# Driverless low-lift pallet truck

## Who needs it
Small plants and warehouses that move pallets between fixed places and can't spare a driver. Dealers sell the truck, set it up and repair it on site with hand tools, so they need to level the forks and change the battery or wheels there.

## What it does
It drives under a pallet, lifts it just off the floor, carries it and sets it down, in aisles where people walk.

## Targets
- Payload: 1500 kg, centred 600 mm from the fork heel and up to 100 mm to one side
- Pallet carried at least 60 mm off the floor; full lift within 5 s
- Speed, laden: at least 1 m/s on level floor
- Stays put, laden and without power, on a 5 % slope
- 4 hours of work between charges
- Turns within a radius of 1.7 m
- At most 1900 mm long, 1100 mm wide and 1750 mm high
- Empty mass under 500 kg
- Volume: 150 a year

## What it must fit
- **Pallets:** 1000 × 1200 mm, entered through the 1000 mm side. Bottom boards, 22 mm thick, cross the entry, with 100 mm clear above them. Each opening runs from 75 to 355 mm either side of the pallet's middle.
- **Charging dock:** 48 V system, 25 A. The truck's front carries two power contacts, 202 × 30 mm and 101 mm apart in height, and between them two pilot contacts, 80 × 20 mm and 122 mm apart sideways. The middle of the group is 143 mm above the floor.

## Surroundings and rules
- Indoors, dry, smooth concrete
- IP21
- ISO 3691-4 for driverless trucks, including a person lying in the way
- No power contact may be live away from the dock

---

## What the load asks of three support points

The fork heel is 545 mm behind the truck's front face, the steered wheel 215 mm and the load centre 1145 mm. The load rollers stand at 1425 mm lowered and 1370 mm raised.

- Raised, the rollers carry 1500 × 930/1155 = 1208 kg, plus about 60 kg of frame.
- One central wheel can't resist roll, so a load 100 mm off centre shifts 1500 × 100/440 = 341 kg from one fork to the other. The heavier fork carries about 975 kg.
- The drive wheel carries about 690 kg laden.
- Rolling resistance at 2 % of 1950 kg is 380 N.

## Choosing the layout

| Choice | Alternative | Why it loses |
|---|---|---|
| Rollers under the forks | Counterweight | With 750 mm left for the body, its centre is 375 mm ahead of the heel: 1500 × 600/375 = 2400 kg, against a 500 kg limit |
| One steered drive wheel | Two fixed wheels driven at different speeds | The rollers, 1.2 m behind, would scrub sideways: 0.7 × 12 kN = 8.4 kN |
| One cylinder and push rods | A cylinder in each fork | 41 kN at 160 bar needs a 57 mm bore; the fork has 49 mm inside |

## Forks that pass over a bottom board

Each fork is 220 mm wide and spans 110 to 330 mm from the middle, inside the pallet's openings. Its top is 85 mm high. With the load rollers on a board the fork tilts, and 10 mm are left above its tip.

The load rollers are 74 mm across, 5 mm under the top sheet, so the fork needs no window. Two lie side by side in each fork. Skids sloping at 8° lead up to an entry roller 4 mm above the floor. With that roller on a 22 mm board, the load rollers have about 5 mm left to climb.

## Lifting heel and tip together

The cylinder pushes the fork frame up 115 mm. Two upper links and two cranks, all 230 mm long, keep it level. The cranks' short arms push rods that swing the roller brackets down.

- **Cylinder:** 1500 kg and 110 kg of frame need 15.8 kN. A 40 mm bore gives 20 kN at 160 bar. At 2.4 l/min it rises about 30 mm/s.
- **Rods:** a bracket has 135 mm to the roller and 30 mm to the rod. The force is greatest with the forks down: 26 kN centred, and 9.3 kN × 135/30.3 = 41 kN off centre. A 32 mm rod, 798 mm between pins, has an ideal buckling load of π² × 210 000 × 51 500/798² = 168 kN, and about 109 kN by EN 1993.
- **The cranks' 30 mm bushes:** 41 000/(30 × 25) = 55 MPa, rated 70. They are greased.

The rod's end threads have pitches of 3 and 1.5 mm. One turn changes its span by 1.5 mm, so the forks are levelled without pulling a pin.

## Driving and turning on one wheel

The 750 W motor and its 30:1 gearbox lie along the wheel's axis.

| Axis | Needed | Available |
|---|---|---|
| Drive, level | 380 N × 0.105 m = 40 N m | 64 N m rated, 190 peak |
| Parking brake, 5 % | 960 N | 6 × 30/0.105 = 1700 N |
| Steering at standstill | 0.7 × 6.8 kN × 70/4 mm = 83 N m | 80 N m rated, 240 peak |
| Drive wheel | 690 kg | 1000 kg |

Standing turns use the steering motor's peak for a moment. The steering's crossed roller bearing sees an equivalent 1.8 + 2 × 540/147.5 + 0.44 × 6.8 = 12 kN under braking, against 76.8 kN static.

Two sprung castors steady the cabinet. Their preload is only 240 N each, so the weight stays on the drive wheel.

## Seeing people

Two laser scanners at the front corners tilt down 7°. Their plane falls from 285 mm at the hood to about 140 mm at 1.1 m, low enough to meet a lying person. Braking at 190 N m takes 0.65 m, and about 0.9 m with reaction time. A switching edge 30 mm proud guards the rest. Forks first, no scanner looks, so speed is held to 0.3 m/s with beacon and horn. Only two narrow beams, one at each fork tip, reach 300 mm past the forks, and a person beside them isn't found. This stays open: the buyer has to be asked to fence or mark off the places where the truck goes forks first.

The plane is down to 140 mm only 1.1 m ahead, and it doesn't dip sideways. So the safety controller holds the truck to 0.05 m/s in sharp turns and, front first, for the first 1.1 m after every standstill and every sharp turn, so that the edge can stop it at a lying person. That stretch takes 22 s and a quarter turn on the spot, 1.9 m at the drive wheel, 38 s.

## A lift that passes through a closed wall

The lift lugs move through the cabinet's back. An acetal shutter rides on them and keeps their slot shut. The 8 mm upper links run in 12 mm slots.

The drive motor's cables hang free for 500 mm through the steering axis and twist a quarter turn. The forks' sensor cable hangs in a loop, and one DN6 hose feeds the cylinder. A contactor keeps the power contacts dead until the pilot contacts sense the dock.

Left open beside their cables, the 56 mm steering bore and the deck's two 26 mm cable holes would miss IP21, which allows gaps up to 12.5 mm. A slit rubber plug closes the bore and turns with the turntable. Its holes are 9 mm wider than the motor's cables, so that these still twist over their whole 500 mm. Two smaller plugs close the cable holes, and the skirt's leads slide in them.

## Materials and processes at 150 a year

Laser cutting, folding and welding need no moulds or press tools of their own at this volume. Bores that must line up are reamed after welding.

| Pieces | Material | Process | What it asks of the shape |
|---|---|---|---|
| Chassis plates, turntable | S235 | Laser, weld | The deck's bearing seat is milled while the plate is loose and flat |
| Forks | S235, 6 mm | Laser, fold | 8 mm inside radius |
| Ribs, cranks, roller brackets | S355 | Laser, weld, ream | Flat profiles |
| Ring gear, steering pinion | C45 | Turn, hob, harden | Open ends for the hob |
| Push rods; clevises | C45 | Turn; mill | Round or square bar |
| Pivot pins, axles | 42CrMo4 | Turn, harden, grind | Plain diameters |
| Upper covers | DC01, 2 mm | Laser, fold, powder coat | Welded brackets inside |
| Skirt | S235, 3 mm | Laser, fold, powder coat | Slides off forward |
| Entry rollers; shutter | Acetal | Turn; laser | Runs dry |
| Cable plugs | Rubber, 10 mm | Water jet | Flat, slit to go round the cables |

Motors, gearboxes, bearings, wheels, hydraulics, battery and sensors are bought.

## Building it and reaching into it

1. Weld, ream and coat the frames.
2. Bolt the bench-built drive unit under the deck.
3. Fit castors, cylinder, pump, doors and rear covers.
4. Pin up the fork frame with its linkage inside.
5. Add skirt, the plugs round its leads, battery, electrical plate, front shell and head.

The skirt comes off after four side screws. The 32 kg battery comes out once the front shell is off, since it is 190 mm deep and the door openings leave only 144 mm between shell and posts. The rear covers part across their slots and come off with the forks in place.

## Check against the brief

| Target | Verdict |
|---|---|
| 1500 kg, 100 mm off centre | To be tested: rollers carry 490 of 500 kg; the fork roots need a load test |
| Pallet entry | Width and height met; crossing the boards to be tested |
| 60 mm off the floor | Met: 200 − 122 = 78 mm, with 18 mm to spare for sag |
| Lift in 5 s | Met: 3.8 s |
| 1 m/s | Met: 3000/30/60 × π × 0.21 m = 1.1 m/s |
| 5 % slope | Met: 1700 N against 960 |
| 4 hours | To be tested: 380 N × 1.1 m/s / 0.75 + 100 W = 0.66 kW, so 3.07 kWh last 4.7 h |
| Turning, 1.7 m | Met: 1.51 m with forks down, the worst case |
| Size | Met: 1725 × 960 × 1549 mm |
| Under 500 kg | 450 kg estimated; to be weighed |
| Dock contacts | Met: sizes as given, power contacts dead away from the dock |
| IP21 | To be tested: from below, the gaps beside the cables are 23 − 14 = 9 mm at most, against 12.5. The rubber's hold and dripping water need the test |
| ISO 3691-4 | To be tested; people in the forks' way are still open |
| Service with hand tools | Levelling and battery met; changing load rollers, whose pins are driven out with a drift, the drive wheel, on eight M8 screws, and the castors, on four each, to be tested |

The load rollers have the thinnest margin. Their 490 kg hold only if the two in a fork share its load equally; 3 % more on one passes its rating. The fork's twist under the off-centre load has to be worked out before release, and rollers with a higher rating fitted if one then carries more than 500 kg. A lying person already nearer than 0.6 m is under the scanners' plane, and only the edge guards there. So is one beside the front in a sharp turn, since the plane doesn't dip sideways.

Two tests come next, and both hold up its release:

1. **Setting off front first, and sharp turns:** the laden truck has to stop from 0.05 m/s within the edge's give. The steering angle from which a turn counts as sharp has to be found in the same test.
2. **Steering bore:** the motor's cables have to twist in their plug without chafing through.

design.py (build123d, millimetres) builds the pieces and their assembly, and ends with product, the parts list, where each made piece names the folder of its shop programs. Its other words: bodies: what moves as one, the first standing still; joins: how the copies of a body hold; joints: a tree, each at 0 in the pose drawn; stops: copies that meet at the end of a range; loops: pins that close a linkage; couples: gears, screws, belts and cables; rolls: how it runs on the floor; springs: their two ends; cables: drawn only; order: each copy with the way it comes from, and how far; show: about six seconds of the product at work; along: threaded on before the wire is fixed; carries: the load of its use; yearly: how many are made in a year; spec: the ratings, loads, sizes and flows of such a product; drives: what moves each axis; tools: tool points with their payload; unit: two parts of one bought reducer or screw. Part 1 of 6:

FILE: design.py
"""Driverless low-lift pallet truck, 1500 kg: x across, y from the front face toward the fork tips, z up."""

import math
from functools import cache

from build123d import *


SIDES = (1, -1)  # right, left
SEAM = 2  # gap between neighbouring covers
SKIN = 2  # sheet of the covers, and its inside bend radius
CLEAR = {3: 3.4, 4: 4.5, 5: 5.5, 6: 6.6, 8: 9, 10: 11}  # clearance holes, ISO 273
PITCH = {3: 0.5, 4: 0.7, 5: 0.8, 6: 1, 8: 1.25, 10: 1.5, 20: 1.5, 24: 3}  # metric coarse threads; M20 fine
CLINCH = {5: (6.4, 8.7, 2), 6: (8.7, 11, 4)}  # self-clinching nuts: hole, across, high

# Cabinet
HALF, DEPTH, CORNER = 450, 390, 70
CAB_LOW, CAB_TOP = 312, 1265
SEAM_FRONT, SEAM_REAR = 115, 340
INSET = 2.5  # deck and top plate lie this far inside the skin
TOP_T = 3
TOWER_HALF, TOWER_BACK = 275, 458  # the head's outline runs down the back and covers the cylinder
RETURN = 30  # flange for the rear cover
COVER_SCREW_X, COVER_SCREW_Z, COVER_SPLIT = 264, (40, 330, 623, 913), 720
SLOT_W, SLOT_PITCH, SLOTS = 9, 25.5, 4
CHEVRON_HALF, CHEVRON_Z, CHEVRON_ANGLE = 217, 1159, 15
STRIPE_HALF, STRIPE_Z = 138, 516
EYE_Z, RING_D, WINDOW_D, LENS_T = 797, 170, 82, 3
RING_STUDS = [(x, y) for x in (-58, 58) for y in (-22, 22)]
VENT_Y, VENT_RUN, VENT_ANGLE, VENT_W, VENT_PITCH, VENTS, VENT_NEAR = 170, 104, 30, 8, 30, 5, 240
HANDLE_Y, HANDLE_Z, HANDLE_L, HANDLE_BAR, HANDLE_FOOT, HANDLE_T = 56, 794, 482, 29, 44, 8
HANDLE_W = 75  # its feet reach back to the door
HANDLE_GAP = 20  # for the fingers
HANDLE_SCREWS = [(123, HANDLE_Z + k * 220) for k in SIDES]
EARTH_SCREW = (131, 975)
HINGE = (436, 362)  # concealed gooseneck hinges
HINGE_T, DOOR_SWING, NYLON_T = 6, 90, 1.6
SHOULDERS = (10, 20)  # the lower hinge carries the door; the upper arm floats 7 mm either way, for the tolerances of both weldments
NECK, SPOKE_W, DOOR_STOP = (28, 48), 16, 54.5  # the gooseneck's radii; the stop screw stands so far before the hinge
DOOR_STOPS = [(s * HINGE[0], HINGE[1] - DOOR_STOP) for s in SIDES]
STIFFENER, SHELL_RIB_HALF, SHELL_RIB_Z, HEAD_RIB_HALF, HEAD_RIB_Y = (20, 20, 2), 285, (640, 950), 265, 415
DOOR_TAB_Z, MAGNET_Y = (470, 1120), 130
DOOR_SWITCH, SWITCH_SETBACK, SWITCH_TAB_T = (140, 935), 20, 3  # its face stands 12 mm proud of its nut, and only the door comes near it
BRACKET_LEG, BRACKET_W, BRACKET_T, BRACKET_HOLE = 30, 24, 3, 20

# Skirt, band, bumper and charging block
SKIRT_LOW, SKIRT_TOP, SKIRT_T = 30, 231, 3
GRILLE_X, GRILLE_Z, GRILLE_L, GRILLE_W = (197, 223, 249), 130, 110, 10
SPLICES = [(353, z) for z in (60, 200)]  # with these four screws out, the skirt slides off forward
BAND_FRONT, BAND_HALF, BAND_KNEE, BAND_GAP = 313, 430, 150, 0.5
BAND_BRACKET_X, BAND_SCREW_Z, REAR_SCREW_Z, REAR_END = 200, 270, 215, 255
BUMPER_Z, BUMPER_H, BUMPER_OUT = 42, 25, 30  # the edge leads the contacts by 15 mm: 5 to switch, 10 to stop in (ISO 13856-2)
BUMPER_FRONT, BUMPER_SIDE, BUMPER_LEAD = (-280, -95, 95, 280), (110, 290), -150  # screws and lead
BAR_FRONT, BAR_BACK, BAR_WING, FOOT_BACK, BAR_BOLTS, BAR_TAP = SKIRT_T + 0.5, 54, 30, 72, (16, 42), 17  # the bar behind the edge
CHARGE_Z, CHARGE_W, CHARGE_H, CHARGE_T, CHARGE_RIM, CHARGE_FACE = 143, 320, 174, 12, 6, (264, 142)
CHARGE_SCREWS = [(x, z) for x in (-72, 72) for z in (-23, 23)]
CHARGE_BORE = 14  # counterbores; their depth, that of the contacts
CONTACT_T, CONTACT_SUNK, CONTACT_R, CONTACT_TAP = 10, 7, 3, 8
LONG_CONTACT, LONG_AT, LONG_SCREW = (202, 30), 50.5, 70
SHORT_CONTACT, SHORT_AT, SHORT_SCREW = (80, 20), 61, 22
CONTACT_BUSH = (8, 13, 1.5)  # across, its flange, the flange's thickness
CHARGE_WAY, WAY_D = (70, 27), 26  # cable holes in the deck and notches in the ledge

# Head
HEAD_FRONT, RIDGE, HEAD_TOP, SLOPE = 51, 257, 1490, 30
HEAD_SLOT = (272, 1332, 84, 16)
HEAD_SCREWS = [(395, 1467), (395, 1284)]
HEAD_BRACKET_Y = (160, 350)
MARK_Z, MARK_TIP, MARK_END, MARK_RISE, MARK_W, TICK_Z, TICK_L = 1321, 98, 136, 21, 8, 1288, 32
LAMP_Z, LAMP_BOARD, LAMP_STUDS, SPACER = 1314, (330, 76), [(x, z) for x in (-157, 157) for z in (-30, 30)], 10
SCREEN, SCREEN_AT, SCREEN_CUT = (290, 185, 9), 115, (262, 165)  # 10.1 inch; its middle lies so far up the slope
SCREEN_SCREWS = [(x, y) for x in (-138, 138) for y in (-60, 60)]
PALM_STOP, SIDE_STOP, START_BUTTON = (0, 374), (385, 282), (385, 231)
KEY_SWITCH, ISOLATOR, ISOLATOR_D, ISOLATOR_EAR = (-385, 240), (-335, 190), 50, 33  # on the left shoulder
PENDANT_SOCKET, CHARGE_SOCKET = (335, 1400), (335, 1345)  # in the head's left side
ANTENNA, BEACON = (-120, 374), (-100, 1420)  # on the head's top and back
PANEL_HOLE = 22.3  # IEC 60947-5-1

# Safety scanners, upside down; only their hoods hang below the cabinet
SCANNER, SCANNER_HOOD = (401, 54), (40, 34, 35)  # the hood: across its root, across its end, long
SCANNER_TILT = 7  # the plane dips from 285 mm at the hood to 200 at 0.6 m before the bumper and 140 at 1.1 m, where it meets a person who lies (ISO 3691-4)
SCANNER_NECK, SCANNER_LIP, SCANNER_W, SCANNER_NOSE, SCANNER_BASE, SCANNER_PCD = (56, 20), 4, 80, 32, 60, 42
SCANNER_ARM, SCANNER_LEG, SCANNER_FOOT = (48, 3), 66, (14, 84)  # its bracket's section; its leg and the foot's screws, from the hood's axis

# Chassis
DECK_LOW, DECK_T, PLATE = 314, 12, 12
DECK_TOP = DECK_LOW + DECK_T
WALL_FRONT, WALL_LOW = 55, 225
BEAM = (80, 60, 5)
POST, POST_WALL, POST_X, POST_Y = 50, 6, 266, 283
BAR_LOW = CAB_TOP - TOP_T - PLATE
HINGE_Z = (DECK_TOP + NYLON_T, BAR_LOW - (SHOULDERS[1] + HINGE_T) / 2)
DOOR_BAR_L = HINGE_Z[1] - HINGE_Z[0] - HINGE_T
RAIL, RAIL_Z = (26, 4), 690
BAR_SCREWS = [(s * x, 332) for s in SIDES for x in (330, 400)]

# Steering and drive
STEER_Y, WHEEL_D, WHEEL_W, HUB_D, HUB_ROOM = 215, 210, 70, 180, 168
TYRE_EDGE = 3
SLEW_D, SLEW_OD, SLEW_B, SLEW_IN, SLEW_OUT, SLEW_N = 90, 210, 25, 112, 187, 12  # crossed roller bearing
SLEW_PITCH, SLEW_ROLLER, SLEW_SINK, SLEW_TURN = 147.5, 10, 8.6, 15  # turned so, the outer screws miss leg and gussets
BOSS_D, BOSS_T, BOSS_PILOT, CABLE_BORE = 132, 5, 70, 56
FACING, SPOT_D = 1, 136  # both seats of the bearing are milled flat: the deck's on the loose plate, the turntable's after welding
MODULE, RING_TEETH, PINION_TEETH, BACKLASH, GEAR_B, GEAR_FLOOR, GEAR_BORE = 2.5, 100, 20, 0.2, 30, 8, 160
MESH = MODULE * (RING_TEETH + PINION_TEETH) / 2
MOTOR_ANGLE, ENCODER_ANGLE, STEER_RANGE, STEER_STOP, LIMIT_TRIP = 135, 45, 90, 96, 91.5
SLEW_LOW = DECK_LOW + FACING - BOSS_T - SLEW_B
GEAR_LOW = SLEW_LOW - GEAR_FLOOR
TABLE_D, TABLE_T, TAB_W, TAB_R, STOP_D, STOP_TAP, DOWEL_R = 216, 15 - FACING, 40, 165, 20, 23, 85
TABLE_LOW = GEAR_LOW - TABLE_T
TABLE_HUB, TABLE_CLAMPS = 140, [(0, s * 48) for s in SIDES]  # its middle stays unfaced; two screws hold it there on the mill
DOWEL_SEAT, SENSING = 7.98, 2  # the dowels are tight in the turntable; the gap of the inductive switches
GUARD_Z, GUARD_HALF, GUARD_SCREW, GUARD_TAP = DECK_LOW - BEAM[1], 182, (110, 396), 12
LEG_X, LEG_T, LEG_R, GUSSET_Y, GUSSET_T = 42, 15, 78, 45, 10
CARRIER_D, LEG_PILOT = 144, 2  # the gearbox sits in a recess of the leg, with 0.15 of play
LEG_OUT = LEG_X - LEG_PILOT + LEG_T
MOTOR_END, BRAKE_D, BRAKE_L, BRAKE_PCD, BRAKE_SHAFT = LEG_X + 104, 87, 40, 72, 14
CARRIER_PCD, DRUM_D, DRUM_PCD, DRUM_FLANGE, HUB_WEB, MOTOR_PCD, WHEEL_RATIO = 126, 124, 146, 8, -26, 90, 30
GEARHEAD_PCD, GEARHEAD_PILOT, PINION_DROP = 100, 80, 43
ENCODER_PILOT, ENCODER_HOLES, ENCODER_DROP, ENCODER_B, ENCODER_HUB = 32, 52, 27, 12, 9
ENCODER_SHAFT, ENCODER_KEY, ENCODER_KEY_AT, ENCODER_KEYWAY = 10, (3, 10), 13, 6.4  # key and keyway DIN 6885
KEY, END_WASHER_T = (6, 25), 3

# Sprung castors
CASTOR, CASTOR_H, CASTOR_D, CASTOR_TRAIL, CASTOR_HOLES = (335, 140), 155, 125, 38, (60, 80)
ARM_W, ARM_T, ARM_R, ARM_PIVOT, ARM_STOP, ARM_SWING = 124, 6, 8, (310, 193), 50, (-1.75, 4)
LUG_T, LUG_IN, STOP_HOLE = 15, 40, 25
SEAT_T, SPRING_OD, SPRING_WIRE, SPRING_FREE, SPRING_COILS = 4, 50, 7, 152, 9  # a light preload leaves the empty truck's weight on the drive wheel
SEAT, SEAT_FLOOR = (56, 34, 18), 6  # across, its pilot, high; metal under the screw
SPRING_LOW = CASTOR_H + ARM_T + SEAT_T
SPRING_L = DECK_LOW - SEAT_T - SPRING_LOW

# Forks, for the 100 mm openings of a 1000 x 1200 pallet
FORK_X, FORK_W, FORK_H, FORK_L, FORK_TOP, FORK_T = 220, 220, 55, 1150, 85, 6
FORK_R = 8  # inside radius of the folded edges
HEEL, NOSE, TIP_W, TIP_RISE = 545, 160, 110, 8
LOBE = [(1100, 30), (1190, 12), (1320, 12), (1352, 30)]  # it slides over a pallet's bottom boards
HEEL_T, SHOULDER_Z, HEEL_HALF, HEEL_TOP = 8, 297, 290, 770
HEEL_FRONT = HEEL - HEEL_T
FRAME_HALF, FORK_LOW, FORK_TIP = FORK_X + FORK_W / 2, FORK_TOP - FORK_H, HEEL + FORK_L
RIB_X, RIB_T, TOP_BEAM_Z, TOP_BEAM = 247, 20, 710, (50, 100, 6)
RIB_FRONT = TOWER_BACK + 28  # ribs and beam pass a closed wall; 25 mm stay free for a finger, over the covers' screws too (ISO 13854)
RIB_OFF, ROOT_RIB_TOP, ROOT_WEB = RIB_X - FORK_X, 320, (300, 12)  # a rib stands on each side of a crank, and a web in the fork behind each
FORK_BAR, WEB_Z, WEB_T, WEB_D = (10, 30), 190, 10, 36
CONDUIT, CONDUIT_L, CONDUIT_OFF, CONDUIT_Y = 14, 930, 90, HEEL_FRONT - 2
TIP_SENSOR_Z, JUNCTION = 58, (0, 330)
ROOT_SENSOR_Z = 65  # it sees the pallet's middle block, on the floor and lifted

# Lift linkage
LIFT, LINK, LINK_T, LINK_R, CRANK_T = 115, 230, 8, 22, 25
LINK_RUN = math.sqrt(LINK**2 - (LIFT / 2) ** 2)
LINK_TILT = math.degrees(math.asin(LIFT / 2 / LINK))
SHAFT, SHAFT_D, SHAFT_HALF, COLLAR_D, COLLAR_B = (510, 110), 30, 352, 60, 16
CRANK_PIN = (SHAFT[0] - LINK_RUN, SHAFT[1] + LIFT / 2)
LINK_FRONT = (POST_Y, 657.5)
LINK_REAR = (POST_Y + LINK_RUN, LINK_FRONT[1] - LIFT / 2)
END_PLAY, WELD_PLAY = 0.75, 2  # beside a face that locates; beside one that only passes, for the tolerances of plate, weldment and coat
LINK_X, WALL_X, INNER_X = POST_X - POST / 2 - END_PLAY - LINK_T, FORK_X + CRANK_T / 2 + WELD_PLAY, FORK_X - CRANK_T / 2 - WELD_PLAY - PLATE
CRANK_GRIND, TUBE_AT = 0.1, 74  # ground off each face, for the clevis; the torque tube lies so far along the cranks
SHAFT_BOSS, PUSH_BOSS, CRANK_WAIST = 26, 24, 20  # between the two bosses the crank clears the heel plate
NIPPLE_ANGLE, NIPPLE_SEAT, NIPPLE_PAD, PAD_R, PAD_TAP = 120, 45, 20, 6, 8  # a pad on the crank's upper edge: the grease enters the shaft's bore on its unloaded side
PUSH_ARM, PUSH_ANGLE, KNUCKLE, KNUCKLE_ANGLE, LEVER = 54, 23, 30.5, 6, 135
PUSH_PIN = (SHAFT[0] - PUSH_ARM * math.sin(math.radians(PUSH_ANGLE)), SHAFT[1] - PUSH_ARM * math.cos(math.radians(PUSH_ANGLE)))
PIVOT, ROLLER_D, ROLLER_W, ROLLER_CORE, SHIM_T = (1290, 31), 74, 70, 54, 1.5  # two rollers side by side in each fork, with a shim on each face
ROLLER_SEAT = (46.98, 14, 41)  # N7 for a 6204 bearing: across, deep, and the bore behind it
KNUCKLE_PIN = (PIVOT[0] - KNUCKLE * math.sin(math.radians(KNUCKLE_ANGLE)), PIVOT[1] + KNUCKLE * math.cos(math.radians(KNUCKLE_ANGLE)))
AXLE = (PIVOT[0] + math.sqrt(LEVER**2 - (ROLLER_D / 2 - PIVOT[1]) ** 2), ROLLER_D / 2)
ROD_SPAN = math.dist(PUSH_PIN, KNUCKLE_PIN)
ROD_TILT = math.degrees(math.atan2(KNUCKLE_PIN[1] - PUSH_PIN[1], KNUCKLE_PIN[0] - PUSH_PIN[0]))
ROD_D, ROD_HEAD_D, ROD_HEAD_L = 32, 32, 70
ROD_THREADS = ((24, 55), (20, 45))  # front and rear, across and long; their pitches differ, so a turn of the rod changes its span by 1.5 mm
CLEVIS, CLEVIS_GAP, CLEVIS_DEEP, CLEVIS_L = 45, CRANK_T + 0.3, 37, 85
CLEVIS_LOCK, NIPPLE_ROOM, NIPPLE_TAP = (CLEVIS + CLEVIS_GAP) / 4, (18, 11), 14  # its pin has a spring pin in the inner cheek, and a sunk grease nipple in its outer end
ROD_SOCKET, SOCKET_END, SOCKET_TAP = (30, 65), 7, 40  # across and long, from the knuckle; it ends so far from there
ROD_START, ROD_END = CLEVIS_L - 38, ROD_SPAN - ROD_SOCKET[1] + 28  # screwed in so far, it has two turns each way: 13 mm at the rollers
TOMMY_D, TOMMY_AT = 8, (65, 80)  # from the rod's rear end
JAM_NUT = (32, 6, 5.5, 2.3)  # DIN 70852: across, high, and its slots for a hook spanner
YOKE, YOKE_T, PIVOT_BOSS = ROD_HEAD_L + 2.5, 25, 19  # between a bracket's levers
CRADLE, CRADLE_T, ARM_BOSS = 2 * ROLLER_W + 4 * SHIM_T + 1, 15, 23  # between its arms, which run 13 mm above the floor; shims of 1 to 2 mm take up the weldment's tolerance
TIE, TIE_D, TIE_PLAY, TIE_PROUD = (PIVOT[0] + 70, PIVOT[1] + 5), 32, 0.2, 4
CRADLE_OUT = CRADLE / 2 + CRADLE_T
BLOCK_T, BLOCK_L, BLOCK_WEB, BLOCK_REBATE = 40, 80, 18, 16  # bright flat bar; the rebate clears conduit and fold
BLOCK_LOW = PIVOT[1] - LOBE[1][1] - 2  # below the pivot; it stays above the fork's lobe, so no board catches on it
BLOCK_IN = FORK_W / 2 - FORK_T - BLOCK_T
LOCK_AT, PIVOT_END = BLOCK_IN + BLOCK_WEB / 2, YOKE / 2 - 3  # a pivot pin's spring pin, and its inner end
ENTRY, ENTRY_D, ENTRY_W, ENTRY_T, ENTRY_OVER = (1490, 26), 44, 38.5, 6, 52
SKID_LOW, SKID_ANGLE, SKID_TAIL = 6, 8, 22  # the skids lift the fork onto a bottom board and hand it to the entry roller
PIN_D, PIN_PLAY, LINK_BUSH_OD, BUSH_OD, SHAFT_BUSH_OD, WASHER_T = 20, 0.04, 22, 23, 34, 3
FITS, LEAD_IN = (PIN_D, LINK_BUSH_OD, BUSH_OD, SHAFT_D, SHAFT_BUSH_OD), 0.5  # reamed H7
PIN_SEAT, PIN_PRESS = 6, 0.03  # under its head a pin is knurled, and tight in the first wall
PIN_HEAD, GROOVE_D, GROOVE_W, PIN_TAIL = (28, 4), 19, 1.3, 3.2  # groove for a circlip DIN 471 20 x 1.2
PULL_TAP = 14  # M8 in each head, for a puller
SHORT_GRIP, LUG_GRIP, POST_GRIP, ARM_GRIP = 40.5, 55, 63, ARM_W + 1
CYLINDER_Y = TOWER_BACK - 2 * SKIN - BEAM[0] / 2
CYLINDER_FOOT, CYLINDER_CLOSED, EYE_GAP, PISTON = DECK_TOP + 30, 335, 26, (42, 74)
PORTS = (PISTON[0] + 4, PISTON[1] + LIFT)
CYLINDER_EYE = CYLINDER_FOOT + CYLINDER_CLOSED
SWITCH_RUN, SWITCH_LEAD = 82, 2  # along the upper link; its edge covers a switch by so much at either end of the lift
SWITCH_RISE = round(SWITCH_RUN * math.tan(math.radians(LINK_TILT)) + LINK_R / math.cos(math.radians(LINK_TILT)) - SWITCH_LEAD)
LIFT_SENSORS = [(POST_Y + SWITCH_RUN, LINK_FRONT[1] - k * SWITCH_RISE) for k in SIDES]
LUG_R, LUG_BACK = 22, HEEL_FRONT - TOP_BEAM[0] - CYLINDER_Y  # the lift lugs, from the rod's eye to the top beam
LUG_LOW, LUG_TOP = CYLINDER_EYE - LUG_R, TOP_BEAM_Z + TOP_BEAM[1] / 2 - 2 * TOP_BEAM[2]
LUG_KNEE, LUG_Z = 24, (LUG_LOW + LUG_TOP) / 2  # from so far behind the eye both edges are level, and slide 7 mm to and fro in the shutter

# Slots in the rear covers; a shutter closes the lugs', so that no opening passes a 12.5 mm ball (IP2X)
FINGER = 25  # free at each end of a slot (ISO 13854)
LUG_SLOT, LUG_SLOT_Z = (62, LUG_TOP - LUG_LOW + LIFT + 2 * FINGER), LUG_Z + LIFT / 2
LINK_SLOT = (LINK_T + 2 * WELD_PLAY, LIFT + 72)
SHUTTER_W, SHUTTER_T, SHUTTER_LAP, SHUTTER_PLAY = 86, 6, 14, 1
SHUTTER_WINDOW = (PLATE + 6, LUG_TOP - LUG_LOW + SHUTTER_PLAY)
SHUTTER_Y = TOWER_BACK - SKIN - SHUTTER_PLAY
SHUTTER_LOW, SHUTTER_TOP = LUG_SLOT_Z - LUG_SLOT[1] / 2 - SHUTTER_LAP - LIFT, LUG_SLOT_Z + LUG_SLOT[1] / 2 + SHUTTER_LAP
GUIDE, GUIDE_T, GUIDE_L, GUIDE_Z = 10, 2, 150, (520, 770)

# Power and controls
TRAY_HALF, TRAY_Y, TRAY_D, TRAY_TOP, TRAY_T, TRAY_FOOT = 250, 130, 196, 444, 4, 38
TRAY_SCREWS = [(s * 272, k * 60) for s in SIDES for k in SIDES]
BATTERY, TIE_X, CLAMP_T = (430, 190, 260), 227, 8
BATTERY_TOP = TRAY_TOP + BATTERY[2]
PUMP, PUMP_PLATE_T, PUMP_BOLTS, PUMP_SCREW_Z = (362, 520), 6, 41, (480, 560)
PANEL_Y, PANEL_T, PANEL_LOW, PANEL_TOP, PANEL_SCREW_Z = POST_Y - POST / 2, 4, 760, 1230, (800, 1190)
WING_X, FAN_Y, FAN_Z, FAN_HOLES, FAN_T = 400, 180, 1130, 105, 25
UNITS = {  # x, z, width, height, depth on the electrical plate
    "Main fuse": (-230, 820, 50, 70, 35),
    "Charge diode": (-165, 820, 70, 70, 50),
    "Main contactor": (-95, 820, 60, 70, 60),
    "Precharge relay": (-40, 820, 40, 70, 40),
    "Distributor": (45, 820, 120, 70, 45),
    "Charge contactor": (140, 820, 60, 70, 60),
    "Pump contactor": (205, 820, 60, 70, 60),
    "Brake resistor": (-232, 965, 40, 140, 25),
    "Drive amplifier": (-140, 965, 120, 140, 50),
    "Steering amplifier": (-25, 965, 90, 140, 40),
    "Converter": (80, 965, 100, 140, 40),
    "Wireless switch": (185, 965, 90, 140, 35),
    "Computer": (-145, 1140, 190, 120, 55),
    "Safety controller": (25, 1140, 120, 120, 70),
}
EAR = 7  # the units' screws stand so far beyond their boxes
IO_AT, IO_BOARD, IO_POST = (165, 1140), (140, 100), 10
IO_HOLES = [(x, y) for x in (-64, 64) for y in (-44, 44)] + [(0, y) for y in (-30, 30)]
IO_ROWS = (  # the control board's sockets, upper and lower row, from left to right
    ("enable", "left fan", "lamps", "CAN", "battery", "right fan", "lift high", "lift low"),
    ("supply", "dock", "left limit", "right limit", "beacon", "charge coil", "pump coil", "valve"),
)
IO_SOCKETS = {name: (15 * k - 52.5, y) for y, row in zip((40, -40), IO_ROWS) for k, name in enumerate(row)}
LAMP_SOCKET, SOCKET_H, BOARD_T = (150, 0), 7, 1.6

MIN = (Align.CENTER, Align.CENTER, Align.MIN)
CUT = Mode.SUBTRACT
UP, DOWN, FRONT, BACK = (0, 0, 1), (0, 0, -1), (0, -1, 0), (0, 1, 0)


def polar(r, angle, centre=(0, 0)):
    return centre[0] + r * math.cos(math.radians(angle)), centre[1] + r * math.sin(math.radians(angle))


def bolt_circle(d, count, start=0):
    return [polar(d / 2, start + k * 360 / count) for k in range(count)]


def seen_from(origin, point):
    return point[0] - origin[0], point[1] - origin[1]


def mirrored(half):
    """An outline from its right half, which runs from front to back."""
    return [*half, *[(-p[0], *p[1:]) for p in reversed(half)]]


def outline(points):
    """A face inside corners (x, y) or rounded corners (x, y, radius)."""
    edges, ends = [], []
    for k, p in enumerate(points):
        here = Vector(p[:2])
        if len(p) < 3 or not p[2]:
            ends.append((here, here))
            continue
        a, b = ((Vector(points[j % len(points)][:2]) - here).normalized() for j in (k - 1, k + 1))
        half = math.acos(a.dot(b)) / 2
        ends.append((here + a * p[2] / math.tan(half), here + b * p[2] / math.tan(half)))
        edges.append(Edge.make_three_point_arc(ends[-1][0], here + (a + b).normalized() * (p[2] / math.sin(half) - p[2]), ends[-1][1]))
    edges += [Edge.make_line(p[1], q[0]) for p, q in zip(ends, ends[1:] + ends[:1]) if (p[1] - q[0]).length > 1e-6]
    return Face(Wire(edges))


def wrapped(circles):
    """A face inside a band laid counter-clockwise round circles (x, y, radius); radius 0 is a corner."""
    runs, edges = [], []
    for (x0, y0, r0), (x1, y1, r1) in zip(circles, circles[1:] + circles[:1]):
        out = math.degrees(math.atan2(y1 - y0, x1 - x0) - math.acos((r0 - r1) / math.hypot(x1 - x0, y1 - y0)))
        runs.append(out)
        edges.append(Edge.make_line(polar(r0, out, (x0, y0)), polar(r1, out, (x1, y1))))
    for k, (x, y, r) in enumerate(circles):
        turn = (runs[k] - runs[k - 1]) % 360
        if r:
            edges.append(Edge.make_three_point_arc(*(polar(r, runs[k - 1] + turn * f, (x, y)) for f in (0, 0.5, 1))))
    return Face(Wire(edges))


def folded(points, t, radius):
    """The section of a bent sheet: points run along one face, and the metal lies to their left. A point may carry its own inside radius."""
    near, far = [], []
    for k, p in enumerate(points):
        ways = [(Vector(points[j + 1][:2]) - Vector(points[j][:2])).normalized() for j in (max(k - 1, 0), min(k, len(points) - 2))]
        left = [Vector(-w.Y, w.X) for w in ways]
        other = Vector(p[:2]) + (left[0] + left[1]) * (t / (1 + left[0].dot(left[1])))
        r, turn = p[2] if len(p) > 2 else radius, ways[0].cross(ways[1]).Z
        bent = abs(turn) > 1e-9
        near.append((*p[:2], bent * (r + t * (turn > 0))))
        far.append((other.X, other.Y, bent * (r + t * (turn < 0))))
    return outline(near + far[::-1])


def stroke(points, width):
    """A slot with round ends along one straight or two."""
    with BuildSketch() as slot:
        for a, b in zip(points, points[1:]):
            with Locations(((a[0] + b[0]) / 2, (a[1] + b[1]) / 2)):
                SlotCenterToCenter(math.dist(a, b), width, rotation=math.degrees(math.atan2(b[1] - a[1], b[0] - a[0])))
    return slot.sketch


def flatted(d, flats):
    """A circle with two flats."""
    with BuildSketch() as shape:
        Circle(d / 2)
        Rectangle(2 * d, flats, mode=Mode.INTERSECT)
    return shape.sketch


def grille(d):
    """Slots too narrow for a finger, inside a circle."""
    with BuildSketch() as slots:
        for y in range(-50, 51, 10):
            with Locations((0, y)):
                SlotOverall(round(2 * math.sqrt(d**2 / 4 - y**2)), 6)
    return slots.sketch


def toothed(teeth):
    """Involute teeth of 20 degrees, the first on +x."""
    pitch = MODULE * teeth / 2
    base, tip, root = pitch * math.cos(math.radians(20)), pitch + MODULE, pitch - 1.25 * MODULE
    involute = lambda r: math.tan(math.acos(base / r)) - math.acos(base / r)
    half = lambda r: math.degrees((math.pi * MODULE / 2 - BACKLASH) / 2 / pitch + involute(pitch) - involute(r))
    start, edges = max(base, root), []
    flank = [(r, half(r)) for r in (start, (start + tip) / 2, tip)]
    for k in range(teeth):
        a, step = k * 360 / teeth, 360 / teeth
        for s in SIDES:
            edges.append(Edge.make_three_point_arc(*(polar(r, a + s * w) for r, w in flank)))
            if start > root:
                edges.append(Edge.make_line(polar(root, a + s * flank[0][1]), polar(start, a + s * flank[0][1])))
        edges.append(Edge.make_three_point_arc(*(polar(tip, a + s * flank[2][1]) for s in (-1, 0, 1))))
        edges.append(Edge.make_three_point_arc(*(polar(root, a + w) for w in (flank[0][1], step / 2, step - flank[0][1]))))
    return Face(Wire(edges))


def holes(d, points):
    """Round holes in the sketch that is open."""
    with Locations(*points):
        Circle(d / 2, mode=CUT)


def block(x0, x1, y0, y1, z0, z1, mode=Mode.ADD):
    with Locations(((x0 + x1) / 2, (y0 + y1) / 2, (z0 + z1) / 2)):
        Box(abs(x1 - x0), abs(y1 - y0), abs(z1 - z0), mode=mode)


def barrel(d, z0, z1, points=((0, 0),), mode=Mode.ADD):
    with Locations(*[(x, y, min(z0, z1)) for x, y in points]):
        Cylinder(d / 2, abs(z1 - z0), align=MIN, mode=mode)


def at(x, y, z, way=UP, x_dir=None):
    """A place whose z points along way."""
    return Plane((x, y, z), x_dir or ((0, 1, 0) if abs(way[0]) > 0.9 else (1, 0, 0)), way).location


def drilled(d, depth, places):
    """Holes that go into the faces at these places."""
    with Locations(*places):
        Cylinder(d / 2, depth, align=(Align.CENTER, Align.CENTER, Align.MAX), mode=CUT)


def lead_in(piece):
    """Chamfers both mouths of the bores for pins, bushes and the cross shaft."""
    mouths = piece.edges().filter_by(GeomType.CIRCLE).filter_by(lambda e: e.is_closed and round(2 * e.radius, 2) in FITS)
    chamfer(mouths, LEAD_IN)


def lathe(profile, mode=Mode.ADD):
    """A body turned about z from (radius, z) corners."""
    revolve(Plane.XZ * outline(profile), Axis.Z, mode=mode)


def sleeve(bore, d, z0, z1, c):
    """The section of a ring or bar with all its edges chamfered."""
    r, R = bore / 2, d / 2
    return [(r + c * bool(r), z0), (R - c, z0), (R, z0 + c), (R, z1 - c), (R - c, z1), (r + c * bool(r), z1), *([(r, z1 - c), (r, z0 + c)] if r else [])]


def plan(inset):
    """The cabinet's plan with its tower, seen from inside the skin."""
    return outline(mirrored([(HALF - inset, inset, CORNER - inset), (HALF - inset, DEPTH - inset, 6), (TOWER_HALF - inset, DEPTH - inset, 3), (TOWER_HALF - inset, TOWER_BACK - SKIN - inset, 6)]))


def wrap(back, t, half=HALF, front=0):
    """The section of a cover that wraps round the two front corners."""
    return folded([(-half, back), (-half, front), (half, front), (half, back)], t, CORNER - t)


STEER = (0, STEER_Y)
MOTOR_AT, ENCODER_AT = polar(MESH, MOTOR_ANGLE, STEER), polar(MESH, ENCODER_ANGLE, STEER)
STOP_ANGLE = STEER_STOP + math.degrees(math.asin((TAB_W + STOP_D) / 2 / MESH))
LIMIT_ANGLE = LIMIT_TRIP + math.degrees(math.asin(TAB_W / 2 / MESH))
STOPS_AT = [polar(MESH, s * STOP_ANGLE - 90, STEER) for s in SIDES]
LIMITS_AT = [polar(MESH, s * LIMIT_ANGLE - 90, STEER) for s in SIDES]
GEARHEAD_SCREWS = [polar(GEARHEAD_PCD / 2, a, MOTOR_AT) for a in (45, 135, 225, 315)]
ENCODER_SCREWS = [(ENCODER_AT[0] + i * ENCODER_HOLES / 2, ENCODER_AT[1] + j * ENCODER_HOLES / 2) for i in SIDES for j in SIDES]
GUARD_SCREWS = [(s * GUARD_SCREW[0], GUARD_SCREW[1]) for s in SIDES]
OUTER_SCREWS, DOWELS = bolt_circle(SLEW_OUT, SLEW_N, SLEW_TURN), bolt_circle(2 * DOWEL_R, 2, 90)
SCANNERS_AT = [(s * SCANNER[0], SCANNER[1]) for s in SIDES]
SCANNERS = [Pos(*p, CAB_LOW) * Rot(SCANNER_TILT, 0, 0) * Rot(0, 0, 90 + s * 45) for s, p in zip(SIDES, SCANNERS_AT)]  # x points into the cabinet
SCANNER_SCREWS = [(x + k * SCANNER_FOOT[0], y + SCANNER_FOOT[1]) for x, y in SCANNERS_AT for k in SIDES]
LUG_MID = [CASTOR[0] + k * (LUG_IN + LUG_T / 2) for k in SIDES]
# The covers' angle brackets: x, y on the cover's inside, and the way that the foot points
SHELL_FEET = [(s * 300, SKIN, 0, 1) for s in SIDES]
SHELL_TOPS = SHELL_FEET + [(s * (HALF - SKIN), 95, -s, 0) for s in SIDES]
CORNER_FEET = [f for s in SIDES for f in ((s * 340, DEPTH - SKIN, 0, -1), (s * (TOWER_HALF - SKIN), 420, -s, 0))]
BAND_TOPS = [(s * BAND_BRACKET_X, SKIN, 0, 1) for s in SIDES]
HEAD_FEET = [(s * (TOWER_HALF - SKIN), y, -s, 0) for s in SIDES for y in HEAD_BRACKET_Y]


def screw_points(feet):
    return [(x + i * BRACKET_HOLE, y + j * BRACKET_HOLE) for x, y, i, j in feet]


# ---------------------------------------------------------------- chassis, welded


def make_deck():
    with BuildPart() as deck:
        with BuildSketch():
            add(plan(INSET))
            holes(BOSS_PILOT, [STEER])
            holes(CLEAR[8], [polar(SLEW_IN / 2, k * 360 / SLEW_N, STEER) for k in range(SLEW_N)])
            holes(GEARHEAD_PILOT + 0.3, [MOTOR_AT])
            holes(ENCODER_PILOT + 0.3, [ENCODER_AT])
            holes(CLEAR[10], STOPS_AT)
            holes(CLEAR[6], screw_points(BAND_TOPS))
            holes(WAY_D, [(s * CHARGE_WAY[0], CHARGE_WAY[1]) for s in SIDES])
            holes(12, LIMITS_AT)  # M12 x 1
            holes(8, [(x, TRAY_Y + y) for x, y in TRAY_SCREWS])
            holes(6, GEARHEAD_SCREWS + screw_points(SHELL_FEET + CORNER_FEET) + DOOR_STOPS + [(s * x, y) for s in SIDES for x, y in (HINGE, CASTOR)])
            holes(5, ENCODER_SCREWS + SCANNER_SCREWS)
            holes(SCANNER_NECK[0] + 8, SCANNERS_AT)
        extrude(amount=DECK_T)
        barrel(SPOT_D, 0, FACING, [STEER], CUT)
    return deck.part


def make_side_wall():
    """Its origin is the crank's pin. The leg at its front carries the skirt's ledge and the bumper bar, and its foot takes a toe jack."""
    top, low, front, back = DECK_LOW - CRANK_PIN[1], WALL_LOW - CRANK_PIN[1], WALL_FRONT - CRANK_PIN[0], TOWER_BACK - 2 * SKIN - CRANK_PIN[0]
    ledge, bar = SKIRT_TOP - SKIRT_T, BUMPER_Z + PLATE / 2
    leg = [(BAR_FRONT, bar), (BAR_BACK, bar), (BAR_BACK, SKIRT_LOW), (FOOT_BACK, SKIRT_LOW, 4), (FOOT_BACK, 160, 60), (2 * FOOT_BACK, ledge), (BAR_FRONT, ledge, 10)]
    with BuildPart() as wall:
        with BuildSketch():
            add(wrapped([(0, 0, 28), (back - 10, low + 20, 10), (back, top, 0), (front, top, 0), (front, low, 0)]))
            add(outline([(*seen_from(CRANK_PIN, p), *p[2:]) for p in leg]))
            holes(PIN_D, [(0, 0)])
        extrude(amount=PLATE)
        lead_in(wall)
        drilled(6, BAR_TAP, [at(*seen_from(CRANK_PIN, (y, bar)), PLATE / 2, FRONT) for y in BAR_BOLTS])
    return wall.part


BAR_HOLES = [(s * (WALL_X + PLATE / 2), y) for s in SIDES for y in BAR_BOLTS]


def make_bumper_bar():
    """It backs the skirt behind the safety edge and round both corners, clear of the castors; notched for the edge's screws and lead."""
    x, leg = HALF - BAR_FRONT - 3, WALL_X + PLATE  # the heads of the edge's side screws pass its ends
    with BuildPart() as bar:
        with BuildSketch():
            add(outline(mirrored([(x, BAR_FRONT, CORNER - BAR_FRONT), (x, CORNER + 5, 3), (x - 16, CORNER + 5, 3), (HALF - CORNER, BAR_WING, 40), (leg + 65, BAR_WING, 40), (leg + 6, BAR_BACK, 10)])))
            with Locations(*[(v, BAR_FRONT) for v in BUMPER_FRONT]):
                RectangleRounded(20, 10, 4, mode=CUT)
            with Locations((BUMPER_LEAD, BAR_FRONT)):
                SlotOverall(36, 14, rotation=90, mode=CUT)
            holes(CLEAR[6], BAR_HOLES)
        extrude(amount=PLATE)
    return bar.part


def make_crank_lug():
    with BuildPart() as lug:
        with BuildSketch():
            add(wrapped([(0, 0, 25), (50, DECK_LOW - CRANK_PIN[1], 0), (-50, DECK_LOW - CRANK_PIN[1], 0)]))
            holes(PIN_D, [(0, 0)])
        extrude(amount=PLATE)
        lead_in(lug)
    return lug.part


def make_castor_lug():
    """Its origin is the arm's pivot. The stop pin plays in the larger hole."""
    top, back = DECK_LOW - ARM_PIVOT[1], DEPTH - SKIRT_T - ARM_PIVOT[0]
    with BuildPart() as lug:
        with BuildSketch():
            add(outline([(-22, top), (-22, -22, 22), (back, -24, 10), (back, top)]))
            holes(BUSH_OD, [(0, 0)])
            holes(STOP_HOLE, [(ARM_STOP, -ARM_STOP * math.radians(sum(ARM_SWING)) / 2)])
        extrude(amount=LUG_T)
        lead_in(lug)
        drilled(6, 14, [at(back, z - ARM_PIVOT[1], LUG_T / 2, (1, 0, 0)) for z in (REAR_SCREW_Z, BAND_SCREW_Z)])
    return lug.part


def make_cylinder_lug():
    with BuildPart() as lug:
        with BuildSketch():
            add(wrapped([(0, 0, 22), (-34, DECK_TOP - CYLINDER_FOOT, 0), (34, DECK_TOP - CYLINDER_FOOT, 0)]))
            holes(PIN_D, [(0, 0)])
        extrude(amount=PLATE)
        lead_in(lug)
    return lug.part


def box_section(w, h, wall):
    with BuildSketch() as section:
        RectangleRounded(w, h, 2 * wall)
        RectangleRounded(w - 2 * wall, h - 2 * wall, wall, mode=CUT)
    return section.sketch


def make_rear_beam():
    with BuildPart() as beam:
        extrude(box_section(*BEAM), amount=WALL_X, both=True)
        drilled(6, BEAM[2], [at(0, -BEAM[1] / 2, 0, FRONT)])  # vent
        drilled(5, BEAM[2], [at(y - CYLINDER_Y, -BEAM[1] / 2, x, FRONT) for x, y in GUARD_SCREWS])
    return beam.part


def make_post():
    with BuildPart() as post:
        extrude(box_section(POST, POST, POST_WALL), amount=BAR_LOW - DECK_TOP)
        drilled(PIN_D, POST, [at(POST / 2, 0, LINK_FRONT[1] - DECK_TOP, (1, 0, 0))])
        drilled(6, POST_WALL, [at(0, -POST / 2, z - DECK_TOP, FRONT) for z in PANEL_SCREW_Z + PUMP_SCREW_Z])
    return post.part


def make_top_bar():
    front, back = -POST / 2 - 6, POST / 2 + 6
    with BuildPart() as bar:
        with BuildSketch():
            add(outline(mirrored([(POST_X + 34, front, 8), (POST_X + 64, 30, 10), (HALF - INSET, 30, 8), (HALF - INSET, 92, 8), (420, 92, 8), (408, 69, 8), (POST_X + 34, 69, 8), (POST_X - 10, back, 10)])))
            holes(6, [(x, y - POST_Y) for x, y in BAR_SCREWS + [(s * HINGE[0], HINGE[1]) for s in SIDES]])
        extrude(amount=PLATE)
    return bar.part


def make_sensor_plate():
    """On the right post; it carries the two lift switches."""
    with BuildPart() as plate:
        with BuildSketch():
            add(outline([(0, -58), (76, -58, 10), (76, 58, 10), (0, 58)]))
            holes(12, [seen_from((POST_Y + POST / 2, LINK_FRONT[1]), p) for p in LIFT_SENSORS])  # M12 x 1
        extrude(amount=6)
    return plate.part


def make_cable_rail():
    """Across the posts; the cables that run down behind the battery are tied to its slots."""
    with BuildPart() as rail:
        with BuildSketch():
            RectangleRounded(2 * POST_X + 20, RAIL[0], 3)
            with GridLocations(20, 0, 17, 1):
                SlotOverall(14, 6, rotation=90, mode=CUT)
        extrude(amount=RAIL[1])
    return rail.part


# ---------------------------------------------------------------- steering and drive


def make_bearing_boss():
    """Between deck and inner ring, with a pilot into each."""
    bore, low, high = CABLE_BORE / 2, SLEW_D / 2 - 0.015, BOSS_PILOT / 2 - 0.15
    with BuildPart() as boss:
        lathe([(bore + 2, -10), (low - 1, -10), (low, -9), (low, 0), (BOSS_D / 2, 0), (BOSS_D / 2, BOSS_T), (high, BOSS_T), (high, BOSS_T + 9), (high - 1, BOSS_T + 10), (bore + 2, BOSS_T + 10), (bore, BOSS_T + 8), (bore, -8)])
        barrel(CLEAR[8], 0, BOSS_T, bolt_circle(SLEW_IN, SLEW_N), CUT)
    return boss.part


RING_ROOM = [(0, 0), (GEAR_BORE / 2 + 0.5, 0), (GEAR_BORE / 2, 0.5), (GEAR_BORE / 2, GEAR_FLOOR), (SLEW_OD / 2, GEAR_FLOOR), (SLEW_OD / 2, GEAR_B - 1), (SLEW_OD / 2 + 1, GEAR_B), (0, GEAR_B)]


def make_ring_gear():
    with BuildPart() as gear:
        extrude(toothed(RING_TEETH), amount=GEAR_B, dir=UP)
        lathe(RING_ROOM, CUT)  # H7 seat of the outer ring
        barrel(CLEAR[8], 0, GEAR_FLOOR, OUTER_SCREWS, CUT)
        barrel(8, 0, GEAR_FLOOR, DOWELS, CUT)
    return gear.part


PINION_BORE = [(0, 0), (10.5, 0), (10, 0.5), (10, GEAR_B - 0.5), (10.5, GEAR_B), (0, GEAR_B)]


def make_pinion():
    with BuildPart() as pinion:
        extrude(toothed(PINION_TEETH), amount=GEAR_B, dir=UP)
        lathe(PINION_BORE, CUT)
        block(0, 12.8, -3, 3, 0, GEAR_B, CUT)  # keyway, DIN 6885
    return pinion.part


def make_pinion_washer():
    with BuildPart() as washer:
        with BuildSketch():
            Circle(15)
            holes(CLEAR[6], [(0, 0)])
        extrude(amount=END_WASHER_T)
    return washer.part


def make_encoder_pinion():
    """Keyed, and drawn against the shaft's shoulder by a washer and a screw."""
    top, r, key = ENCODER_B + ENCODER_HUB, ENCODER_SHAFT / 2, ENCODER_KEY[0] / 2
    with BuildPart() as pinion:
        extrude(toothed(PINION_TEETH), amount=ENCODER_B, dir=UP)
        lathe([(0, ENCODER_B), (13, ENCODER_B), (13, top - 0.5), (12.5, top), (0, top)])
        lathe([(0, 0), (r, 0), (r, top - 0.5), (r + 0.5, top), (0, top)], CUT)
        block(0, ENCODER_KEYWAY, -key, key, 0, top, CUT)
    return pinion.part


def make_encoder_washer():
    with BuildPart() as washer:
        with BuildSketch():
            Circle(ENCODER_SHAFT)
            holes(CLEAR[4], [(0, 0)])
        extrude(amount=END_WASHER_T)
    return washer.part


def make_stop_post():
    with BuildPart() as post:
        lathe(sleeve(0, STOP_D, GUARD_Z - DECK_LOW, 0, 0.5))
        barrel(10, -STOP_TAP, 0, mode=CUT)
        drilled(5, GUARD_TAP, [at(0, 0, GUARD_Z - DECK_LOW, DOWN)])
    return post.part


def make_gear_guard():
    """Under and beside both meshes and both stops; the rear beam closes its back. Its origin is on the steering axis."""
    top, beam, tail = DECK_LOW - SEAM - GUARD_Z, CYLINDER_Y - BEAM[0] / 2 - SEAM - STEER_Y, GUARD_SCREW[1] + 12 - STEER_Y
    with BuildPart() as guard:
        with BuildSketch(Plane.XZ):
            add(folded([(-GUARD_HALF, top), (-GUARD_HALF, -SKIN), (GUARD_HALF, -SKIN), (GUARD_HALF, top)], SKIN, SKIN))
        extrude(amount=-beam)
        with BuildSketch(Plane.XY.offset(-SKIN)):
            add(outline(mirrored([(GUARD_SCREW[0] + 20, beam), (GUARD_SCREW[0] + 20, tail, 6)])))
        extrude(amount=SKIN)
        barrel(TABLE_D + 8, -SKIN, 0, mode=CUT)
        barrel(CLEAR[5], -SKIN, 0, [seen_from(STEER, p) for p in STOPS_AT + GUARD_SCREWS], CUT)
    return guard.part


def make_turntable():
    with BuildPart() as table:
        with BuildSketch():
            Circle(TABLE_D / 2)
            add(outline([(-TAB_W / 2, 0), (-TAB_W / 2, -TAB_R, 5), (TAB_W / 2, -TAB_R, 5), (TAB_W / 2, 0)]))  # meets the stops and trips the switches
            holes(8, OUTER_SCREWS)
            holes(DOWEL_SEAT, DOWELS)
        extrude(amount=TABLE_T)
        barrel(TABLE_HUB, TABLE_T, TABLE_T + FACING)
        barrel(CABLE_BORE, 0, TABLE_T + FACING, mode=CUT)
        barrel(CLEAR[6], 0, TABLE_T + FACING, TABLE_CLAMPS, CUT)
    return table.part


LEG_SLOT, LEG_SLOT_Z, PLUG_T = (56, 28), TABLE_LOW - 29, 10
LEG_CLAMPS = [(s * 64, 62) for s in SIDES]  # two screws hold it on the mill
MOTOR_SOCKETS, MOTOR_LEADS = [(11, LEG_X + 70), (-11, LEG_X + 92)], (14, 6)  # power, signal
BORE_PLAY = 9  # beside the motor's cables in the steering bore; no 12.5 mm ball passes (IP2X)
LEAD_WAYS = ((-8, 5), (0, 7), (8, 5))  # holes for the skirt's leads: x, across


def make_drive_leg():
    """Its origin is the wheel's axis."""
    top = TABLE_LOW - WHEEL_D / 2
    with BuildPart() as leg:
        with BuildSketch():
            add(wrapped([(0, 0, LEG_R), (LEG_R, top, 0), (-LEG_R, top, 0)]))
            RectangleRounded(84, 84, 8, mode=CUT)  # for the motor
            holes(CLEAR[8], bolt_circle(CARRIER_PCD, 8, 22.5))
            holes(CLEAR[6], LEG_CLAMPS)
            with Locations((0, LEG_SLOT_Z - WHEEL_D / 2)):
                SlotOverall(*LEG_SLOT, mode=CUT)  # the motor's plugs pass here
        extrude(amount=LEG_T)
        barrel(CARRIER_D, 0, LEG_PILOT, mode=CUT)
    return leg.part


def make_cable_plug():
    """Rubber, slit to go round the motor's two cables, which it grips in the leg's slot."""
    with BuildPart() as plug:
        with BuildSketch():
            SlotOverall(LEG_SLOT[0] + 0.6, LEG_SLOT[1] + 0.6)
            for (y, _), d in zip(MOTOR_SOCKETS, MOTOR_LEADS):
                with Locations((y, 0)):
                    Circle(d / 2, mode=CUT)
                    Rectangle(1, LEG_SLOT[1], align=(Align.CENTER, Align.MAX), mode=CUT)
        extrude(amount=PLUG_T)
    return plug.part


def make_bore_plug():
    """Rubber, in the turntable's bore; one slit lets it go round the motor's two cables, which twist freely in it."""
    with BuildPart() as plug:
        with BuildSketch():
            Circle(CABLE_BORE / 2 + 0.3)
            for (y, _), d in zip(MOTOR_SOCKETS, MOTOR_LEADS):
                holes(d + BORE_PLAY, [(0, y)])
            with Locations((0, MOTOR_SOCKETS[0][0])):
                Rectangle(1, CABLE_BORE, align=(Align.CENTER, Align.MAX), mode=CUT)
        extrude(amount=PLUG_T)
    return plug.part


def make_lead_plug():
    """Rubber, in the deck's cable holes; the skirt's leads slide in it."""
    with BuildPart() as plug:
        with BuildSketch():
            Circle(WAY_D / 2 + 0.3)
            for x, d in LEAD_WAYS:
                holes(d, [(x, 0)])
            with Locations((LEAD_WAYS[0][0], 0)):
                Rectangle(WAY_D, 1, align=(Align.MIN, Align.CENTER), mode=CUT)
        extrude(amount=PLUG_T)
    return plug.part


def make_gusset():
    with BuildPart() as gusset:
        with BuildSketch():
            add(outline([(0, -8), (0, -80), (8, -80), (32, -10), (32, 0), (8, 0)]))
        extrude(amount=GUSSET_T)
    return gusset.part


# ---------------------------------------------------------------- sprung castors


def make_castor_arm():
    """Its origin is the castor's swivel axis on the underside."""
    y, z = ARM_PIVOT[0] - CASTOR[1], ARM_PIVOT[1] - CASTOR_H
    high, back = z + 22, y + ARM_STOP + 22
    with BuildPart() as arm:
        with BuildSketch(Plane.XZ.offset(56)):
            add(folded([(-ARM_W / 2, high), (-ARM_W / 2, 0), (ARM_W / 2, 0), (ARM_W / 2, high)], ARM_T, ARM_R))
        extrude(amount=-56 - back)
        with BuildSketch(Plane.YZ):
            add(outline([(-56, 0), (back, 0), (back, high, 12), (y - 50, high, 20), (-56, high - 26, 8)]))
            holes(PIN_D, [(y, z), (y + ARM_STOP, z)])
        extrude(amount=ARM_W, both=True, mode=Mode.INTERSECT)
        with BuildSketch():
            with GridLocations(*CASTOR_HOLES, 2, 2):
                Circle(CLEAR[8] / 2)
            Circle(3)
        extrude(amount=ARM_T, mode=CUT)
    return arm.part


def make_spring_seat():
    r, pilot, high, hole = SEAT[0] / 2, SEAT[1] / 2, SEAT[2], CLEAR[6] / 2
    with BuildPart() as seat:
        lathe([(hole, 0), (r - 0.5, 0), (r, 0.5), (r, SEAT_T), (pilot, SEAT_T), (pilot, high - 2), (pilot - 2, high), (7.5, high), (7.5, SEAT_FLOOR), (hole, SEAT_FLOOR)])
    return seat.part


def make_castor_spring():
    with BuildPart() as spring:
        barrel(SPRING_OD, 0, SPRING_L)
        barrel(SPRING_OD - 2 * SPRING_WIRE, 0, SPRING_L, mode=CUT)
    return spring.part

# ---------------------------------------------------------------- fork frame, welded


def make_fork():
    """Its origin is the heel, on the floor."""
    w, run = FORK_W / 2, FORK_L - NOSE
    with BuildPart() as fork:
        with BuildSketch(Plane.XZ):
            add(folded([(w, 0), (w, FORK_TOP), (-w, FORK_TOP), (-w, 0)], FORK_T, FORK_R))
        extrude(amount=-run)
        with BuildSketch(Plane.YZ):
            add(outline([(0, FORK_TOP), (0, FORK_LOW), *[(y - HEEL, z, 20) for y, z in LOBE], (run, FORK_LOW), (run, FORK_TOP)]))
            holes(PIN_D + 0.5, [(PIVOT[0] - HEEL, PIVOT[1])])
        extrude(amount=FORK_W, both=True, mode=Mode.INTERSECT)
        barrel(6, FORK_TOP - FORK_T, FORK_TOP, [(s * LOCK_AT, PIVOT[0] - HEEL) for s in SIDES], CUT)  # a punch reaches the spring pins
    return fork.part


def make_fork_bar():
    """Along the inside of a fork's wall, from the heel to the pivot block."""
    with BuildPart() as bar:
        Box(*FORK_BAR, FORK_BAR_L, align=MIN)
    return bar.part


FORK_BAR_L = PIVOT[0] - BLOCK_L / 2 - HEEL


def make_root_web():
    """Inside the fork, in line with a rib: it takes the rod's pull past the heel plate. Its origin is the heel, on the floor."""
    (length, t), top = ROOT_WEB, FORK_TOP - FORK_T
    with BuildPart() as web:
        with BuildSketch():
            add(outline([(0, FORK_LOW), (length / 3, FORK_LOW, 60), (length, top - 10), (length, top), (0, top)]))
        extrude(amount=t)
    return web.part


NOSE_LINE = [(FORK_W / 2, 0), (TIP_W / 2, NOSE), (-TIP_W / 2, NOSE), (-FORK_W / 2, 0)]


def make_nose_cap():
    with BuildPart() as cap:
        with BuildSketch():
            add(outline([(x, y, (FORK_R + FORK_T) * bool(y)) for x, y in NOSE_LINE]))
        extrude(amount=FORK_T)
    return cap.part


def make_nose_band():
    """Its origin is the nose's root, on the floor. The lower edge rises toward the tip."""
    lean = (FORK_W - TIP_W) / 2 / math.hypot(NOSE, (FORK_W - TIP_W) / 2)
    start = FORK_T * lean / math.sqrt(1 - lean**2)  # its square ends just touch the fork's walls
    line = [(x - math.copysign(start * lean, x), start * math.sqrt(1 - lean**2)) if not y else (x, y) for x, y in NOSE_LINE]
    with BuildPart() as band:
        with BuildSketch(Plane.XY.offset(FORK_LOW)):
            add(folded(line, FORK_T, FORK_R))
        extrude(amount=FORK_H - FORK_T)
        for s in SIDES:
            way = Vector(-s * lean, math.sqrt(1 - lean**2))
            with BuildSketch(Plane((s * FORK_W / 2, 0, FORK_LOW), way, (way.Y, -way.X, 0))):
                add(outline([(10, 0), (NOSE + 20, 0), (NOSE + 20, TIP_RISE), (NOSE - 15, TIP_RISE)]))
            extrude(amount=TIP_W / 2 + 10, both=True, mode=CUT)
        block(-TIP_W / 4, TIP_W / 4, NOSE - FORK_T, NOSE, FORK_LOW, FORK_LOW + TIP_RISE, CUT)
        drilled(12, FORK_T, [at(0, NOSE, TIP_SENSOR_Z, BACK)])  # M12 x 1
    return band.part


def make_pivot_block():
    """Welded to the fork's top, wall and bar. Its origin is the pivot on its inner face."""
    top = FORK_TOP - FORK_T - PIVOT[1]
    with BuildPart() as pivot:
        block(-BLOCK_L / 2, BLOCK_L / 2, -BLOCK_LOW, top, 0, BLOCK_T)
        block(-BLOCK_L / 2, BLOCK_L / 2, top - BLOCK_REBATE, top, BLOCK_WEB, BLOCK_T, CUT)
        barrel(PIN_D, 0, BLOCK_T, mode=CUT)
        lead_in(pivot)
        drilled(5, top + BLOCK_LOW, [at(0, top, BLOCK_WEB / 2, BACK)])  # right through, for the spring pin
    return pivot.part


def make_entry_bracket():
    """A skid; two of them carry the entry roller, whose axis is their origin."""
    top, low, tip = FORK_TOP - FORK_T - ENTRY[1], SKID_LOW - ENTRY[1], FORK_TIP - FORK_T - ENTRY[0]
    toe = tip - 30
    with BuildPart() as skid:
        with BuildSketch():
            add(outline([(-SKID_TAIL, top), (-SKID_TAIL, low, 16), (0, low, 60), (toe, low + toe * math.tan(math.radians(SKID_ANGLE)), 60), (tip, FORK_LOW + TIP_RISE - ENTRY[1]), (tip, top)]))
            holes(CLEAR[8], [(0, 0)])
            with Locations((tip / 2, TIP_SENSOR_Z - ENTRY[1])):
                SlotOverall(80, 22, mode=CUT)  # for the tip sensor's lead
        extrude(amount=ENTRY_T)
    return skid.part


def make_conduit():
    with BuildPart() as tube:
        barrel(CONDUIT, 0, CONDUIT_L)
        barrel(CONDUIT - 4, 0, CONDUIT_L, mode=CUT)
    return tube.part


CONDUIT_Z = FORK_TOP - FORK_T - CONDUIT / 2
